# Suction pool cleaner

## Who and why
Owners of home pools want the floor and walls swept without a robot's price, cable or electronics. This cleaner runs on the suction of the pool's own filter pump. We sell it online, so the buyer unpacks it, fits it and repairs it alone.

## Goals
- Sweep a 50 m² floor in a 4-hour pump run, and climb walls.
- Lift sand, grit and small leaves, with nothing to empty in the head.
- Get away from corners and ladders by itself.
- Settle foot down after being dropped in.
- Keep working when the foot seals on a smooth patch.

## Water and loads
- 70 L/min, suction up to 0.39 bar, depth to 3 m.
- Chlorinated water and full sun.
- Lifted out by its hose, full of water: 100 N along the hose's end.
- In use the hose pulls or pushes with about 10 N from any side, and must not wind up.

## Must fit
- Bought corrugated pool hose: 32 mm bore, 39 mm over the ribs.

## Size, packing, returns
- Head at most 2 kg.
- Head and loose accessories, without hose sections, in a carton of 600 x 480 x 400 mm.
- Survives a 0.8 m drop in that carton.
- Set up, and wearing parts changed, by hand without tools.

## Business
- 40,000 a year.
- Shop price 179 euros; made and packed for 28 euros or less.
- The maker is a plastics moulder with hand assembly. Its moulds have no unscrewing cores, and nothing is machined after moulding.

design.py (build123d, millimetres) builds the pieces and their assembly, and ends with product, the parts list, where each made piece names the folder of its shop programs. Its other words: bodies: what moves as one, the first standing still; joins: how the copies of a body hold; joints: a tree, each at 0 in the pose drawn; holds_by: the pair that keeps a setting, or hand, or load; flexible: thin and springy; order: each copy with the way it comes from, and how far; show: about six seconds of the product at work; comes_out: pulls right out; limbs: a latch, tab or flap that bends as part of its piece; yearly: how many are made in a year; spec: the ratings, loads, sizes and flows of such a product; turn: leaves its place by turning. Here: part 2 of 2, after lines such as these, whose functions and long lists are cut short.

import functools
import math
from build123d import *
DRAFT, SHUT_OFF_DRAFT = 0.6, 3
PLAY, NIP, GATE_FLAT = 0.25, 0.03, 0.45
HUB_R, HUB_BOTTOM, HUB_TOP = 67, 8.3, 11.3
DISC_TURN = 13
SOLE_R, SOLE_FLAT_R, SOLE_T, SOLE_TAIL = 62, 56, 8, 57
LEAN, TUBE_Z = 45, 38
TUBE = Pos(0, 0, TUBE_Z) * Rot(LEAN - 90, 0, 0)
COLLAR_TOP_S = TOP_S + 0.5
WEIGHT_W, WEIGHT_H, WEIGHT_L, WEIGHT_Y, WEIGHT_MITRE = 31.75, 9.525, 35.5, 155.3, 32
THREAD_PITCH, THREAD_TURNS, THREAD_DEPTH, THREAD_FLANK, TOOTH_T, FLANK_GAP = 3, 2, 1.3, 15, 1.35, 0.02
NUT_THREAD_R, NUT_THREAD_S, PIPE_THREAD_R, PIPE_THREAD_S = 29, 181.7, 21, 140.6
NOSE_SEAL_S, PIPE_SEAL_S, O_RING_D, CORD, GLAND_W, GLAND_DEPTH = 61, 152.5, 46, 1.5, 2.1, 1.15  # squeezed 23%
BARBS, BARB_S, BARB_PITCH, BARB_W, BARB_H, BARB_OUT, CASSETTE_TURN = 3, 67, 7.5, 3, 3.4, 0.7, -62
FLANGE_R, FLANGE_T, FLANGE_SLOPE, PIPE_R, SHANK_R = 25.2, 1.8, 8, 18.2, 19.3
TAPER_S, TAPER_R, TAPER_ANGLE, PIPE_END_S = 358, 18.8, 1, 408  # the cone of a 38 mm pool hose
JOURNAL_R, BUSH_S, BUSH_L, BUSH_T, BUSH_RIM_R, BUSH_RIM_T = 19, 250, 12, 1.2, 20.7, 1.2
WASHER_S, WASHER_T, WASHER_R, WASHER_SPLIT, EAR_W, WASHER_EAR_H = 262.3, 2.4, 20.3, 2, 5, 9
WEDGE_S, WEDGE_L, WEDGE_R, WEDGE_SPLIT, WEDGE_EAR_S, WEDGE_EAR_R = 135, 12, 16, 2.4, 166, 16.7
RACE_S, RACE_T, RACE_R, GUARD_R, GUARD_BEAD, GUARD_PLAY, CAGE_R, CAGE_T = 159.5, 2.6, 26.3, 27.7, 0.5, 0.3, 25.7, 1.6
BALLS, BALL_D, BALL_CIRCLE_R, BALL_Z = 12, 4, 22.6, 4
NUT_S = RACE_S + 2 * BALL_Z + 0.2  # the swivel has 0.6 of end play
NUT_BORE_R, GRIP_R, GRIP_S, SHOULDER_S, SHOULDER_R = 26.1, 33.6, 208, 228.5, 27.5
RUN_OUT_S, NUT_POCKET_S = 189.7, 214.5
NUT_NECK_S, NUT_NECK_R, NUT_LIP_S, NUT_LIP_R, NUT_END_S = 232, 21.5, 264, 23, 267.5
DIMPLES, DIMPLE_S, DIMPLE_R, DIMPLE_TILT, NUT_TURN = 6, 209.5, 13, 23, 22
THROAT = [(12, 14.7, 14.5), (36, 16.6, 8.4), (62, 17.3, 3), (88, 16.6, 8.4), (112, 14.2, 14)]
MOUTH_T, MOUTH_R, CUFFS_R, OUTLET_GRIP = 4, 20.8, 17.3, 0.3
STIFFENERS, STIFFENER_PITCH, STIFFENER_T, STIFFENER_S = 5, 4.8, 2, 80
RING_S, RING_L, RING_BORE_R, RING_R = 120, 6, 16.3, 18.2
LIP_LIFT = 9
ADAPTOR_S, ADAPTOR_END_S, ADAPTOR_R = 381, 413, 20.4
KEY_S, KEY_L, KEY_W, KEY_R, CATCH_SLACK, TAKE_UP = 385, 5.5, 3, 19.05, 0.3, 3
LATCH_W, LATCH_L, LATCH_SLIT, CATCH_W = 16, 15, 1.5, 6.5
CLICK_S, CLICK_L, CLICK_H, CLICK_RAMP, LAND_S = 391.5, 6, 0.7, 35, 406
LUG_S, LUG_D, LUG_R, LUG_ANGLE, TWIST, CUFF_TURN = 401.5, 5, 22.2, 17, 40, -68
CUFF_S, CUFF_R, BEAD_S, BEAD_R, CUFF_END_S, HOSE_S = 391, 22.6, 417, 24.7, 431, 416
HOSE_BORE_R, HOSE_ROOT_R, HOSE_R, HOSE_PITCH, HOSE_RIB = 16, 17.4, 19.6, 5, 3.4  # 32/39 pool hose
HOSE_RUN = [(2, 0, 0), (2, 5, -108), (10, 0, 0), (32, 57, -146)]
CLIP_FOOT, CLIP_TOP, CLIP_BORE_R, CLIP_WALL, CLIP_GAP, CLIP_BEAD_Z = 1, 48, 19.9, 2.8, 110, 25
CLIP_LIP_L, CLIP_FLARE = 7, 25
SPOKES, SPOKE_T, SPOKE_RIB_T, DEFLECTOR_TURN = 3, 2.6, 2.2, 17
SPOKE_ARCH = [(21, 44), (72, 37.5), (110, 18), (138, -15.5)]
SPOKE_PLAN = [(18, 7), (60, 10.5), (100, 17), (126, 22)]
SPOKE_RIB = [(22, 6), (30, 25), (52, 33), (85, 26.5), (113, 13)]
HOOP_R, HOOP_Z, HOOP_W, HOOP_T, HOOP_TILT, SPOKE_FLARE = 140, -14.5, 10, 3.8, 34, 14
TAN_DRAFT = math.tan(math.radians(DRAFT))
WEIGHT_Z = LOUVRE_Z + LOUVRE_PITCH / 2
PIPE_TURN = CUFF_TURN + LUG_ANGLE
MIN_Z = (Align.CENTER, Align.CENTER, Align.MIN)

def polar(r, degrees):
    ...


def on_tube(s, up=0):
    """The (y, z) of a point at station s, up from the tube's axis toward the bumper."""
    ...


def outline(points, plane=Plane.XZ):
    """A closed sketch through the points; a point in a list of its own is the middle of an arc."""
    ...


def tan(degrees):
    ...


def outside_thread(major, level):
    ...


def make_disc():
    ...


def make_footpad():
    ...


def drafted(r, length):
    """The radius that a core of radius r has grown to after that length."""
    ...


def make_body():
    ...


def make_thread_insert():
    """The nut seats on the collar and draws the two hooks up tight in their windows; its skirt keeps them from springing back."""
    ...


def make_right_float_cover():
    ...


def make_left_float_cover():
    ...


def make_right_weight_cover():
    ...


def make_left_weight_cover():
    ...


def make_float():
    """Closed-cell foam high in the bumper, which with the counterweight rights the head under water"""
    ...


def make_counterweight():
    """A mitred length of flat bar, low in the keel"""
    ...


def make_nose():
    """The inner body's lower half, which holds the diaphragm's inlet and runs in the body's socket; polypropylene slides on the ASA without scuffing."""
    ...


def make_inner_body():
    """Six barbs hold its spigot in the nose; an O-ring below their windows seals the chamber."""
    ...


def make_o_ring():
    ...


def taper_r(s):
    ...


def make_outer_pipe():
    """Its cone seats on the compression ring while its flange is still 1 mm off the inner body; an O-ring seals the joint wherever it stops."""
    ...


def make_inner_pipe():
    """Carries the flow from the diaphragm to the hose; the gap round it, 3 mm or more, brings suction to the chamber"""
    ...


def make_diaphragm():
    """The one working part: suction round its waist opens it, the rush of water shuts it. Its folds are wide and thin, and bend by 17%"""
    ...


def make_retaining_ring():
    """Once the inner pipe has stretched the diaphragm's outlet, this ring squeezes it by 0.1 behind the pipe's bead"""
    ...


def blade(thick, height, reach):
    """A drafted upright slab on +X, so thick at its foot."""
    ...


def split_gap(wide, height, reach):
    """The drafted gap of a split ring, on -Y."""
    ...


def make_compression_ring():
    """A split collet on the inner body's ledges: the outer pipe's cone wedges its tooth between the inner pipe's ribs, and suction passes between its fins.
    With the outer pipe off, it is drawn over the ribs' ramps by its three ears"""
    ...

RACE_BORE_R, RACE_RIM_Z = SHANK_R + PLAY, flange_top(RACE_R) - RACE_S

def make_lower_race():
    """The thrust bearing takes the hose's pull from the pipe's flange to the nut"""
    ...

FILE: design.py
def make_ball_cage():
    """Keeps the balls apart"""
    with BuildPart() as cage:
        with BuildSketch():
            Circle(CAGE_R)
            Circle(RACE_BORE_R, mode=Mode.SUBTRACT)
            with PolarLocations(BALL_CIRCLE_R, BALLS):
                Circle(BALL_D / 2 + 0.15, mode=Mode.SUBTRACT)
        extrude(amount=CAGE_T / 2, both=True)
    return cage.part


def make_upper_race():
    """Its guard keeps grit out and clips loosely under the lower race, so that the bearing is handled as one unit"""
    top, inside, bead = 2 * BALL_Z, RACE_R + PLAY, RACE_RIM_Z - GUARD_PLAY - 0.4
    guard = [(inside, top - RACE_T), (inside + 0.06, bead + 0.5), (RACE_R - GUARD_BEAD, bead + 0.25), (RACE_R - GUARD_BEAD, bead), (inside, bead - 1), (GUARD_R, bead - 1), (GUARD_R - 0.1, top)]
    with BuildPart() as race:
        revolve(outline([(RACE_BORE_R, top - RACE_T), *guard, (RACE_BORE_R + 0.1, top)]), Axis.Z)
        with Locations((0, 0, BALL_Z - 0.1)):
            Torus(BALL_CIRCLE_R, BALL_D / 2 + 0.1, mode=Mode.SUBTRACT)
    return race.part


def make_ball():
    with BuildPart() as ball:
        Sphere(BALL_D / 2)
    return ball.part


BUSH_BORE_R = JOURNAL_R + 0.2
BUSH_R = BUSH_BORE_R + BUSH_T


def make_swivel_bush():
    """Takes the hose's side pull; polyethylene runs wet on the pipe and lets sand bed in. Its rim carries the gate and the washer"""
    lean = BUSH_L / 2 * tan(1.5)
    rim = [(BUSH_R, BUSH_L - BUSH_RIM_T), (BUSH_RIM_R, BUSH_L - BUSH_RIM_T), (BUSH_RIM_R, BUSH_L)]
    with BuildPart() as bush:
        revolve(outline([(BUSH_BORE_R + lean, 0), (BUSH_R - lean, 0), *rim, (BUSH_BORE_R + lean, BUSH_L), (BUSH_BORE_R, BUSH_L / 2)]), Axis.Z)
    return bush.part


def make_thrust_washer():
    """A split ring under the stop on the outer pipe keeps bush, nut and bearing on it; spread by its two ears, it lets them off"""
    bore = PIPE_R + 0.05
    with BuildPart() as ear:
        revolve(outline([(JOURNAL_R + 0.1, 0), (WASHER_R, 0), (drafted(WASHER_R, -WASHER_EAR_H), WASHER_EAR_H), (drafted(JOURNAL_R + 0.1, WASHER_EAR_H), WASHER_EAR_H)]), Axis.Z)
        add(blade(EAR_W, WASHER_EAR_H, WASHER_R + 1), mode=Mode.INTERSECT)
    with BuildPart() as washer:
        revolve(outline([(bore + 0.4, 0), (WASHER_R, 0), (drafted(WASHER_R, -WASHER_T), WASHER_T), (bore, WASHER_T), (bore, 0.8)]), Axis.Z)
        add(split_gap(WASHER_SPLIT, WASHER_T, WASHER_R + 1), mode=Mode.SUBTRACT)
        beside = math.degrees((WASHER_SPLIT + EAR_W + 1) / 2 / WASHER_R)
        add([ear.part.moved(Rot(0, 0, way * beside - 90)) for way in (1, -1)])
    return washer.part


def make_hand_nut():
    root, sleeve = NUT_THREAD_R - THREAD_DEPTH, NUT_THREAD_R + 0.1
    # The threaded skirt stands free of the grip, whose rim seats on the body's collar
    skirt = [(NUT_BORE_R, NUT_S), (root - 0.4, NUT_S), (root, NUT_S + 1), (root, RUN_OUT_S - 0.4), (sleeve, RUN_OUT_S), (drafted(sleeve, NUT_POCKET_S - RUN_OUT_S), NUT_POCKET_S),
             (sleeve + 1.3, NUT_POCKET_S), (GRIP_R - 2.4, COLLAR_TOP_S)]
    bell = [(GRIP_R - 0.2, COLLAR_TOP_S), (GRIP_R, COLLAR_TOP_S + 2), (GRIP_R - 0.3, GRIP_S), [(31.6, GRIP_S + 11)], (SHOULDER_R, SHOULDER_S), (NUT_NECK_R + 1, NUT_NECK_S - 0.6), (NUT_NECK_R, NUT_NECK_S + 1)]
    neck = [(NUT_LIP_R - 0.6, NUT_LIP_S - 2.5), (NUT_LIP_R, NUT_LIP_S - 1), (NUT_LIP_R, NUT_LIP_S), [(NUT_LIP_R - 0.2, NUT_LIP_S + 2)], (NUT_LIP_R - 0.8, NUT_END_S)]
    # A seat for the bush, and a recess in which the washer spreads as it passes its stop
    seat, top, clear = BUSH_R - 0.05, BUSH_S + BUSH_L - BUSH_RIM_T - 0.9, JOURNAL_R + 0.45
    bore = [(WASHER_R + 0.95, NUT_END_S), (WASHER_R + 0.85, top + 0.7), (drafted(seat, BUSH_L), top), (seat, BUSH_S), (clear, BUSH_S), (drafted(clear, BUSH_S - NUT_NECK_S + 2.5), NUT_NECK_S - 2.5),
            (NUT_BORE_R - 2.5, SHOULDER_S - 2), (drafted(NUT_BORE_R, NUT_S - SHOULDER_S + 6), SHOULDER_S - 6)]
    with BuildPart() as nut:
        revolve(outline(skirt + bell + neck + bore), Axis.Z)
        with PolarLocations(0, DIMPLES):
            with Locations(Pos(GRIP_R, 0, DIMPLE_S) * Rot(0, -DIMPLE_TILT, 0) * Pos(DIMPLE_R, 0, 0)):
                Cylinder(DIMPLE_R, NUT_NECK_S - DIMPLE_S + 1, align=MIN_Z, mode=Mode.SUBTRACT)
        add(outside_thread(NUT_THREAD_R, NUT_THREAD_S))
    return nut.part


def land_r(s):
    """The adaptor's nose is a slim cone, on which the cuff seals above its slots"""
    return ADAPTOR_R - (s - LAND_S) * tan(TAPER_ANGLE)


ADAPTOR_BORE = [(taper_r(ADAPTOR_END_S) - 0.02, ADAPTOR_END_S), (taper_r(ADAPTOR_S + 1) - 0.02, ADAPTOR_S + 1), (taper_r(ADAPTOR_S) + 0.6, ADAPTOR_S)]
CUFF_BORE = [(HOSE_R + 0.5, CUFF_END_S), (HOSE_R + 0.1, CUFF_END_S - 1), (HOSE_R, HOSE_S), (HOSE_BORE_R, HOSE_S), (HOSE_BORE_R + 0.1, ADAPTOR_END_S + 0.3),
             *[(land_r(s) - NIP, s) for s in (ADAPTOR_END_S + 0.3, LAND_S + 0.5)], (ADAPTOR_R + 0.2, LAND_S - 1), (ADAPTOR_R + 0.35, CUFF_S + 1), (ADAPTOR_R + 0.8, CUFF_S)]


def adaptor_keyway():
    with BuildPart() as keyway:
        with BuildSketch(Plane.XY.offset(ADAPTOR_S)):
            Rectangle(KEY_R + 0.3, KEY_W + 0.5, align=(Align.MIN, Align.CENTER))
        extrude(amount=LATCH_L, taper=DRAFT)
    return keyway.part


def make_adaptor():
    """Wedges on the pipe's cone, up to 3 mm further down if the fit is loose, and carries the two lugs of the twist lock."""
    # Two low ribs spring the cuff's mouth oval, and drop into its entry grooves at the end of the twist
    with BuildPart() as click:
        crest, run = ADAPTOR_R + CLICK_H, 2 * CLICK_H / tan(CLICK_RAMP)
        revolve(outline([(ADAPTOR_R - 1, CLICK_S), (crest, CLICK_S), (crest, CLICK_S + CLICK_L - 2), (ADAPTOR_R - 0.2, CLICK_S + CLICK_L), (ADAPTOR_R - 1, CLICK_S + CLICK_L)]), Axis.Z)
        flat = LUG_D / 2 - 0.6
        extrude(outline([(crest, -flat), (crest, flat), (crest - 2 * CLICK_H, flat + run), (crest - 2 * CLICK_H, -flat - run)], Plane.XY), ADAPTOR_END_S, dir=(0, 0, 1), mode=Mode.INTERSECT)
    with BuildPart() as adaptor:
        revolve(outline([(ADAPTOR_R, ADAPTOR_S), (ADAPTOR_R, LAND_S), (land_r(ADAPTOR_END_S - 1), ADAPTOR_END_S - 1), (ADAPTOR_R - 0.7, ADAPTOR_END_S)] + ADAPTOR_BORE), Axis.Z)
        add(adaptor_keyway(), mode=Mode.SUBTRACT)
        with PolarLocations(0, 2, -TWIST):
            add(click.part)
        # A loop latch behind catches the pipe's barb if the wedge creeps loose, and is lifted with a fingernail
        with BuildSketch(Plane.YZ.offset(-ADAPTOR_R - 1)):
            with Locations((0, KEY_S - CATCH_SLACK)):
                RectangleRounded(CATCH_W + 1, CATCH_SLACK + KEY_L + TAKE_UP, 0.5, align=(Align.CENTER, Align.MIN))
            with Locations(*[(way * (LATCH_W + LATCH_SLIT) / 2, ADAPTOR_S - 1) for way in (1, -1)]):
                RectangleRounded(LATCH_SLIT, LATCH_L + 1, LATCH_SLIT / 2 - 0.05, align=(Align.CENTER, Align.MIN))
        extrude(amount=6, taper=DRAFT, mode=Mode.SUBTRACT)
        for way in (1, -1):
            with BuildSketch(Plane.YZ.offset(way * (ADAPTOR_R - 1))):
                with Locations((0, LUG_S)):
                    Circle(LUG_D / 2)
            extrude(amount=way * (LUG_R - ADAPTOR_R + 1), taper=1)
    return adaptor.part


def cuff_entries():
    """The two grooves in which the lugs pass from the cuff's mouth to its slots."""
    with BuildPart() as entries:
        with BuildSketch(Plane.XY.offset(CUFF_S - 1)):
            RectangleRounded(2 * LUG_R + 1.1, LUG_D + 1, 0.6, rotation=LUG_ANGLE - TWIST)
        extrude(amount=LUG_S - CUFF_S + 1, taper=DRAFT)
    return entries.part


def make_cuff():
    lug_y, entry_y = (polar(LUG_R - 0.7, angle)[1] for angle in (LUG_ANGLE, LUG_ANGLE - TWIST))
    with BuildPart() as cuff:
        bead = [(CUFF_R, BEAD_S - 5), [(BEAD_R - 0.5, BEAD_S - 2)], (BEAD_R, BEAD_S + 1), [(BEAD_R - 0.3, BEAD_S + 4)], (BEAD_R - 1.2, BEAD_S + 6.5)]
        revolve(outline([(0, CUFF_S), (CUFF_R, CUFF_S), *bead, (CUFF_R + 0.4, CUFF_END_S - 0.8), (CUFF_R - 0.3, CUFF_END_S), (0, CUFF_END_S)]), Axis.Z)
        # A bridge over each entry keeps the mouth a closed ring
        with BuildSketch(Plane.XY.offset(CUFF_S)):
            with PolarLocations(CUFF_R - 6.7, 2, LUG_ANGLE - TWIST):
                Circle(9)
        extrude(amount=LUG_S - LUG_D / 2 - CUFF_S - 0.8)
        revolve(outline([(0, CUFF_S), (0, CUFF_END_S)] + CUFF_BORE), Axis.Z, mode=Mode.SUBTRACT)
        add(cuff_entries(), mode=Mode.SUBTRACT)
        for plane in (Plane.YZ, Plane.YZ.rotated((0, 0, 180))):
            with BuildSketch(plane.offset(BEAD_R)):
                with Locations(((lug_y + entry_y) / 2, LUG_S)):
                    SlotCenterToCenter(lug_y - entry_y + 0.8, LUG_D + 2 * PLAY)
            extrude(amount=-9, mode=Mode.SUBTRACT)
    return cuff.part


def hose_stations():
    """Where the hose lies at each half pitch, from its end in the cuff."""
    places = [Location()]
    for pitches, angle, heading in HOSE_RUN:
        start = places[-1]
        for k in range(1, 2 * pitches + 1):
            share, length = k / (2 * pitches), pitches * HOSE_PITCH
            radius = length / math.radians(angle) if angle else 0
            move = Pos(radius, 0, 0) * Rot(0, angle * share, 0) * Pos(-radius, 0, 0) if angle else Pos(0, 0, length * share)
            places.append(start * Rot(0, 0, heading) * move * Rot(0, 0, -heading))
    return places


def make_hose():
    places, done = hose_stations(), 0
    with BuildPart() as rib:
        crown = HOSE_R - HOSE_RIB / 2
        revolve(outline([(HOSE_BORE_R + 0.6, -HOSE_RIB / 2), (crown, -HOSE_RIB / 2), [(HOSE_R, 0)], (crown, HOSE_RIB / 2), (HOSE_BORE_R + 0.6, HOSE_RIB / 2)]), Axis.Z)
    with BuildSketch() as wall:
        Circle(HOSE_ROOT_R)
        Circle(HOSE_BORE_R, mode=Mode.SUBTRACT)
    with BuildPart() as hose:
        for pitches, angle, heading in HOSE_RUN:
            start, length = places[done] * Rot(0, 0, heading), pitches * HOSE_PITCH
            if angle:
                revolve(start * wall.sketch, Axis((length / math.radians(angle), 0, 0), (0, 1, 0)).located(start), angle)
            else:
                extrude(start * wall.sketch, length)
            done += 2 * pitches
        with Locations(*places[1::2]):
            add(rib.part)
    return hose.part


CLIP = TUBE * Pos(0, 0, HOSE_S) * hose_stations()[2 * (HOSE_RUN[0][0] + HOSE_RUN[1][0])]


def spoke_arch(depth):
    """The curve that lies so deep under the spokes' top, in the plane of (r, z)."""
    top = Edge.make_spline([Vector(*p) for p in SPOKE_ARCH])
    return [tuple(top @ (k / 8) + (top % (k / 8)).rotate(Axis.Z, -90) * depth)[:2] for k in range(9)]


def make_deflector():
    with BuildSketch(Plane.XZ) as arch:
        with BuildLine():
            top, under = Spline(spoke_arch(0)), Spline(spoke_arch(SPOKE_T))
            Line(top @ 0, under @ 0)
            Line(top @ 1, under @ 1)
        make_face()
    with BuildSketch(Plane.XY.offset(2 * HOOP_Z)) as plan:
        with BuildLine():
            for way in (1, -1):
                edge = Spline([(r, way * w) for r, w in SPOKE_PLAN])
                flare = TangentArc(edge @ 1, polar(HOOP_R - 2, way * SPOKE_FLARE), tangent=edge % 1)
                Polyline(flare @ 1, polar(HOOP_R + 9, way * SPOKE_FLARE), (HOOP_R + 12, 0))
            Line(SPOKE_PLAN[0], (SPOKE_PLAN[0][0], -SPOKE_PLAN[0][1]))
        make_face()
    with BuildPart() as rib:
        with BuildSketch(Plane.XZ):
            with BuildLine():
                low, high = Spline(SPOKE_RIB), Spline(spoke_arch(SPOKE_T / 2)[:7])
                Line(low @ 0, high @ 0)
                Line(low @ 1, high @ 1)
            make_face()
        extrude(amount=SPOKE_RIB_T, both=True)
        root = SPOKE_RIB_T / 2 + CLIP_TOP * TAN_DRAFT
        extrude(outline([(-SPOKE_RIB_T / 2, 0), (SPOKE_RIB_T / 2, 0), (root, CLIP_TOP), (-root, CLIP_TOP)], Plane.YZ), HOOP_R, dir=(1, 0, 0), mode=Mode.INTERSECT)
    with BuildPart() as spoke:
        revolve(Rot(0, 0, -45) * arch.sketch, Axis.Z, 90)
        extrude(plan.sketch, 2 * CLIP_TOP, mode=Mode.INTERSECT)
        add(rib.part)
    jaw_x, jaw_y = polar(CLIP_BORE_R, CLIP_GAP / 2)
    with BuildPart() as clip:
        # The open hub springs over the hose; a bead in it runs between two ribs
        outer, waist = CLIP_BORE_R + CLIP_WALL, SPOKE_ARCH[0][1] - SPOKE_T / 2
        bore = [(drafted(CLIP_BORE_R, CLIP_TOP - CLIP_BEAD_Z), CLIP_TOP), (CLIP_BORE_R, CLIP_BEAD_Z + 1), (CLIP_BORE_R - 1, CLIP_BEAD_Z + 0.4), (CLIP_BORE_R - 1, CLIP_BEAD_Z - 0.4), (CLIP_BORE_R, CLIP_BEAD_Z - 1),
                (drafted(CLIP_BORE_R, CLIP_BEAD_Z), CLIP_FOOT)]
        revolve(outline([(outer - 0.2, CLIP_FOOT), (outer + 0.25, waist), (outer + 0.1, CLIP_TOP)] + bore), Axis.Z)
        # Its lips flare, and lead the hose in
        with BuildSketch(Plane.XY.offset(CLIP_FOOT)):
            with Locations(*[Pos(jaw_x, way * jaw_y) * Rot(0, 0, way * CLIP_FLARE) * Pos(CLIP_LIP_L / 2, way * (CLIP_WALL / 2 - 0.4)) for way in (1, -1)]):
                SlotOverall(CLIP_LIP_L, CLIP_WALL - 0.4)
        extrude(amount=CLIP_TOP - CLIP_FOOT, taper=-DRAFT)
    with BuildPart() as deflector:
        with BuildSketch(Plane.XZ):
            with Locations((HOOP_R, HOOP_Z)):
                SlotOverall(HOOP_W, HOOP_T, rotation=HOOP_TILT)
        revolve(axis=Axis.Z)
        add(clip.part)
        with PolarLocations(0, SPOKES, 180 / SPOKES):
            add(spoke.part)
        mouth = [(x, jaw_y + (x - jaw_x) * tan(CLIP_FLARE)) for x in (0, 2 * outer)]
        extrude(Pos(0, 0, CLIP_FOOT) * outline(mouth + [(x, -y) for x, y in mouth[::-1]], Plane.XY), CLIP_TOP, dir=(0, 0, 1), taper=DRAFT, mode=Mode.SUBTRACT)
    return deflector.part


CASSETTE, PIPE = TUBE * Rot(0, 0, CASSETTE_TURN), TUBE * Rot(0, 0, PIPE_TURN)

if __name__ == "__main__":
    ball, o_ring = make_ball(), make_o_ring()
    assembly = Compound(children=[
        Location() * make_body(),  # Body-1
        TUBE * make_thread_insert(),  # Thread insert-1
        Location() * make_footpad(),  # Footpad-1
        Rot(0, 0, DISC_TURN) * make_disc(),  # Disc-1
        Location() * make_right_float_cover(),  # Right float cover-1
        Location() * make_left_float_cover(),  # Left float cover-1
        Location() * make_right_weight_cover(),  # Right weight cover-1
        Location() * make_left_weight_cover(),  # Left weight cover-1
        Location() * make_float(),  # Float-1
        Pos(0, WEIGHT_Y, WEIGHT_Z) * make_counterweight(),  # Counterweight-1
        CASSETTE * make_nose(),  # Inner body nose-1
        CASSETTE * make_inner_body(),  # Inner body-1
        *[TUBE * Pos(0, 0, s) * o_ring for s in (NOSE_SEAL_S, PIPE_SEAL_S)],  # O-ring
        TUBE * make_diaphragm(),  # Diaphragm-1
        TUBE * Pos(0, 0, RING_S) * make_retaining_ring(),  # Retaining ring-1
        TUBE * make_inner_pipe(),  # Inner pipe-1
        TUBE * Pos(0, 0, WEDGE_S) * make_compression_ring(),  # Compression ring-1
        PIPE * make_outer_pipe(),  # Outer pipe-1
        TUBE * Pos(0, 0, RACE_S) * make_lower_race(),  # Lower race-1
        TUBE * Pos(0, 0, RACE_S + BALL_Z) * make_ball_cage(),  # Ball cage-1
        *[TUBE * Pos(*polar(BALL_CIRCLE_R, k * 360 / BALLS), RACE_S + BALL_Z) * ball for k in range(BALLS)],  # Ball
        TUBE * Pos(0, 0, RACE_S) * make_upper_race(),  # Upper race-1
        TUBE * Rot(0, 0, NUT_TURN) * make_hand_nut(),  # Hand nut-1
        TUBE * Pos(0, 0, BUSH_S) * make_swivel_bush(),  # Swivel bush-1
        TUBE * Pos(0, 0, WASHER_S) * Rot(0, 0, 180) * make_thrust_washer(),  # Thrust washer-1
        PIPE * make_adaptor(),  # Hose adaptor-1
        TUBE * Rot(0, 0, CUFF_TURN) * make_cuff(),  # Hose cuff-1
        TUBE * Pos(0, 0, HOSE_S) * make_hose(),  # Hose-1
        CLIP * Rot(0, 0, DEFLECTOR_TURN) * make_deflector(),  # Deflector-1
    ])

NAVY, BLUE, YELLOW, WHITE, BLACK = "#22397f plastic", "#1479c2 plastic", "#fbe81c plastic", "white plastic", "black plastic"
UP_TUBE, DOWN_TUBE = [0, *polar(1, LEAN)], [0, *polar(-1, LEAN)]
BALL_COPIES = [f"Ball-{k + 1}" for k in range(BALLS)]


def at_station(s):
    return [0, *on_tube(s)]


def made(folder, material, finish, **more):
    return {"folder": folder, "material": material, "finish": finish, **more}


def screwed_in(group, travel):
    """A step that turns a thread home, after a straight way down the tube."""
    run = THREAD_PITCH * (THREAD_TURNS + 1)
    return {"put": [group], "lead": THREAD_PITCH, "at": at_station(0), "path": [[way * length for way in UP_TUBE] for length in (run, travel - run)]}


def lip(name, way):
    """One wall of the diaphragm's waist."""
    ys = sorted((0, way * CUFFS_R))
    return {"name": name, "of": "Diaphragm-1", "box": [[-MOUTH_R, ys[0], THROAT[0][0] + 4], [MOUTH_R, ys[1], STIFFENER_S]], "at": [0, *on_tube(THROAT[0][0] + 4, -way * THROAT[0][2])], "axis": [-way, 0, 0], "range": [0, LIP_LIFT]}


def beat(k):
    """Half a beat of the diaphragm; the balls roll round at half the swivel's speed."""
    swivel, lift = round(90 * math.sin(k * math.pi / 12)), LIP_LIFT * (k % 2)
    return {"move": {"upper lip": lift, "lower lip": lift, "disc": 15 * k, "swivel": swivel, "ball cage": swivel / 2, "deflector": -20 * k}, "seconds": 0.25, "steady": True}


product = {
    "name": "Suction pool cleaner",
    "yearly": 40000,
    "pieces": {
        "Body": made("body", "ASA", NAVY),
        "Thread insert": made("thread_insert", "ASA", WHITE),
        "Footpad": made("footpad", "TPU", NAVY),
        "Disc": made("disc", "TPU", "#27458f plastic"),
        "Right float cover": made("right_float_cover", "ASA", YELLOW),
        "Left float cover": made("left_float_cover", "ASA", YELLOW),
        "Right weight cover": made("right_weight_cover", "ASA", YELLOW),
        "Left weight cover": made("left_weight_cover", "ASA", YELLOW),
        "Float": made("float", "foam", WHITE),  # closed-cell polyethylene
        "Counterweight": made("counterweight", "stainless steel 316", "stainless steel"),
        "Inner body nose": made("nose", "PP", NAVY),
        "Inner body": made("inner_body", "ASA", NAVY),
        "O-ring": {"bought": f"ORING {O_RING_D}x{CORD}", "material": "rubber EPDM", "finish": "black rubber"},
        "Diaphragm": made("diaphragm", "TPE", "#e4e57a plastic"),
        "Retaining ring": made("retaining_ring", "acetal (POM)", WHITE),
        "Inner pipe": made("inner_pipe", "PP", WHITE),
        "Compression ring": made("compression_ring", "acetal (POM)", WHITE),
        "Outer pipe": made("outer_pipe", "ASA", NAVY),
        "Lower race": made("lower_race", "acetal (POM)", BLACK),
        "Ball cage": made("ball_cage", "acetal (POM)", BLACK),
        "Ball": {"bought": f"acetal bearing ball {BALL_D} mm", "material": "acetal (POM)", "finish": WHITE, "grams": 0.05},
        "Upper race": made("upper_race", "acetal (POM)", BLACK),
        "Hand nut": made("hand_nut", "ASA", YELLOW),
        "Swivel bush": made("swivel_bush", "HDPE", WHITE),
        "Thrust washer": made("thrust_washer", "acetal (POM)", WHITE),
        "Hose adaptor": made("adaptor", "ASA", NAVY),
        "Hose cuff": made("cuff", "HDPE", BLUE),
        "Hose": {"bought": "corrugated pool hose 32/39", "material": "HDPE", "finish": "#a9c8ea plastic", "grams": 44, "flexible": True},
        "Deflector": made("deflector", "PP", BLUE),
    },

    "bodies": {
        "head": ["Body-1"],
        "disc": ["Disc-1"],
        "nut": ["Hand nut-1", "Swivel bush-1", "Upper race-1"],
        "ball cage": ["Ball cage-1", *BALL_COPIES],
        "cassette": ["Inner body nose-1", "Inner body-1", "O-ring-1", "O-ring-2", "Diaphragm-1", "Retaining ring-1", "Inner pipe-1", "Compression ring-1", "Outer pipe-1", "Lower race-1",
                     "Thrust washer-1", "Hose adaptor-1", "Hose cuff-1", "Hose-1"],
        "deflector": ["Deflector-1"],
    },
    "joins": [
        ["Thread insert-1", "Body-1", "snap"],
        ["Footpad-1", "Body-1", "snap"],  # its soft lip is stretched over the foot plate
        *[[f"{side} {kind} cover-1", "Body-1", "snap"] for side in ("Right", "Left") for kind in ("float", "weight")],
        ["Inner body-1", "Inner body nose-1", "snap"],
        ["Diaphragm-1", "Inner body nose-1", "press"],
        ["Inner pipe-1", "Diaphragm-1", "press"],
        ["Retaining ring-1", "Diaphragm-1", "snap"],
        ["Compression ring-1", "Inner pipe-1", "snap"],
        ["Upper race-1", "Lower race-1", "snap"],  # a loose clip, in which the races turn
        ["Thrust washer-1", "Outer pipe-1", "snap"],
        ["Hose adaptor-1", "Outer pipe-1", "snap"],  # pressed onto the cone, past the catch of its latch
        ["Hose cuff-1", "Hose adaptor-1", "snap"],  # a twist lock whose two ribs click home
        ["Hose-1", "Hose cuff-1", "weld"],
    ],
    # No axis has a motor: the pump's suction, the hose and the pool's walls move them all
    "joints": [
        {"name": "disc", "type": "hinge", "on": "head", "moves": "disc", "at": [0, 0, HUB_BOTTOM], "axis": [0, 0, 1], "holds_by": "load"},
        {"name": "hand nut", "type": "screw", "on": "head", "moves": "nut", "at": at_station(NUT_THREAD_S), "axis": UP_TUBE, "pitch": THREAD_PITCH, "range": [0, 360 * THREAD_TURNS], "comes_out": True,
         "holds_by": ["Hand nut-1", "Body-1"]},
        {"name": "ball cage", "type": "hinge", "on": "nut", "moves": "ball cage", "at": at_station(RACE_S + BALL_Z), "axis": UP_TUBE, "holds_by": "load"},
        {"name": "swivel", "type": "hinge", "on": "nut", "moves": "cassette", "at": at_station(RACE_S), "axis": UP_TUBE, "holds_by": "load"},
        {"name": "deflector", "type": "hinge", "on": "cassette", "moves": "deflector", "at": list((CLIP * Pos(0, 0, CLIP_BEAD_Z)).position), "axis": list(Plane(CLIP).z_dir), "holds_by": "load"},
    ],
    "limbs": [lip("upper lip", -1), lip("lower lip", 1)],
    "order": [
        {"put": ["Body-1"]},
        {"put": ["Thread insert-1"], "from": UP_TUBE, "travel": 80},
        {"put": ["Left weight cover-1"], "from": [-1, 0, 0], "travel": 45},
        {"put": ["Counterweight-1"], "from": [1, 0, 0], "travel": 55},
        {"put": ["Right weight cover-1"], "from": [1, 0, 0], "travel": 45},
        {"put": ["Left float cover-1"], "from": [-1, 0, 0], "travel": 50},
        {"put": ["Float-1"], "from": [1, 0, 0], "travel": 75},
        {"put": ["Right float cover-1"], "from": [1, 0, 0], "travel": 50},
        {"put": ["Footpad-1"], "from": [0, 0, -1], "travel": 15},
        {"group": "valve", "steps": [
            {"put": ["Diaphragm-1"]},
            {"put": ["Retaining ring-1"], "from": UP_TUBE, "travel": 15},
            {"put": ["Inner pipe-1"], "from": UP_TUBE, "travel": 25}]},
        {"group": "bearing", "steps": [  # built upside down, in the cup of the guard
            {"put": ["Upper race-1"]},
            {"put": ["Ball cage-1"], "from": DOWN_TUBE, "travel": 10},
            {"put": BALL_COPIES, "from": DOWN_TUBE, "travel": 10},
            {"put": ["Lower race-1"], "from": DOWN_TUBE, "travel": 8}]},
        {"group": "swivel pipe", "steps": [
            {"put": ["Outer pipe-1"]},
            {"put": ["O-ring-2"], "from": DOWN_TUBE, "travel": 18},
            {"put": ["@bearing"], "from": UP_TUBE, "travel": 260},
            {"put": ["Hand nut-1"], "from": UP_TUBE, "travel": 250},
            {"put": ["Swivel bush-1"], "from": UP_TUBE, "travel": 165},
            {"put": ["Thrust washer-1"], "from": UP_TUBE, "travel": 155}]},
        {"group": "cassette", "steps": [
            {"put": ["Inner body-1"]},
            {"put": ["O-ring-1"], "from": DOWN_TUBE, "travel": 8},
            {"put": ["Inner body nose-1"], "from": DOWN_TUBE, "travel": 25},
            {"put": ["@valve"], "from": DOWN_TUBE, "travel": 415},
            {"put": ["Compression ring-1"], "from": UP_TUBE, "travel": 275},
            screwed_in("@swivel pipe", 275)]},
        screwed_in("@cassette", 230),
        {"put": ["Disc-1"], "from": [0, 0, -1], "travel": 30},  # stretched over the sole
        {"put": ["Hose adaptor-1"], "from": UP_TUBE, "travel": 35},
        {"group": "hose section", "steps": [
            {"put": ["Hose cuff-1"]},
            {"put": ["Hose-1"], "from": UP_TUBE, "travel": 20}]},
        {"put": ["@hose section"], "turn": {"at": at_station(LUG_S), "axis": UP_TUBE, "angle": TWIST}, "from": UP_TUBE, "travel": 30},
        {"put": ["Deflector-1"], "from": list(-Plane(CLIP * Rot(0, 0, DEFLECTOR_TURN)).x_dir), "travel": 45},
    ],
    "show": [beat(k) for k in range(1, 25)],
    "spec": {
        "grams": 1600 + 44,
        "use": "outdoor, wet",
        "depth_m": 3,
        "loads": [{"on": "Hose cuff-1", "newtons": 100, "way": UP_TUBE}],  # torn off the floor and lifted out by its hose, full of water
        # 70 L/min; the pressure is the pump's suction, at the hose's rating
        "flows": [{"of": "water", "bar": 0.39, "in": [0, 0, SOLE_T], "out": list((TUBE * Pos(0, 0, HOSE_S) * hose_stations()[-3]).position)}],
    },
}
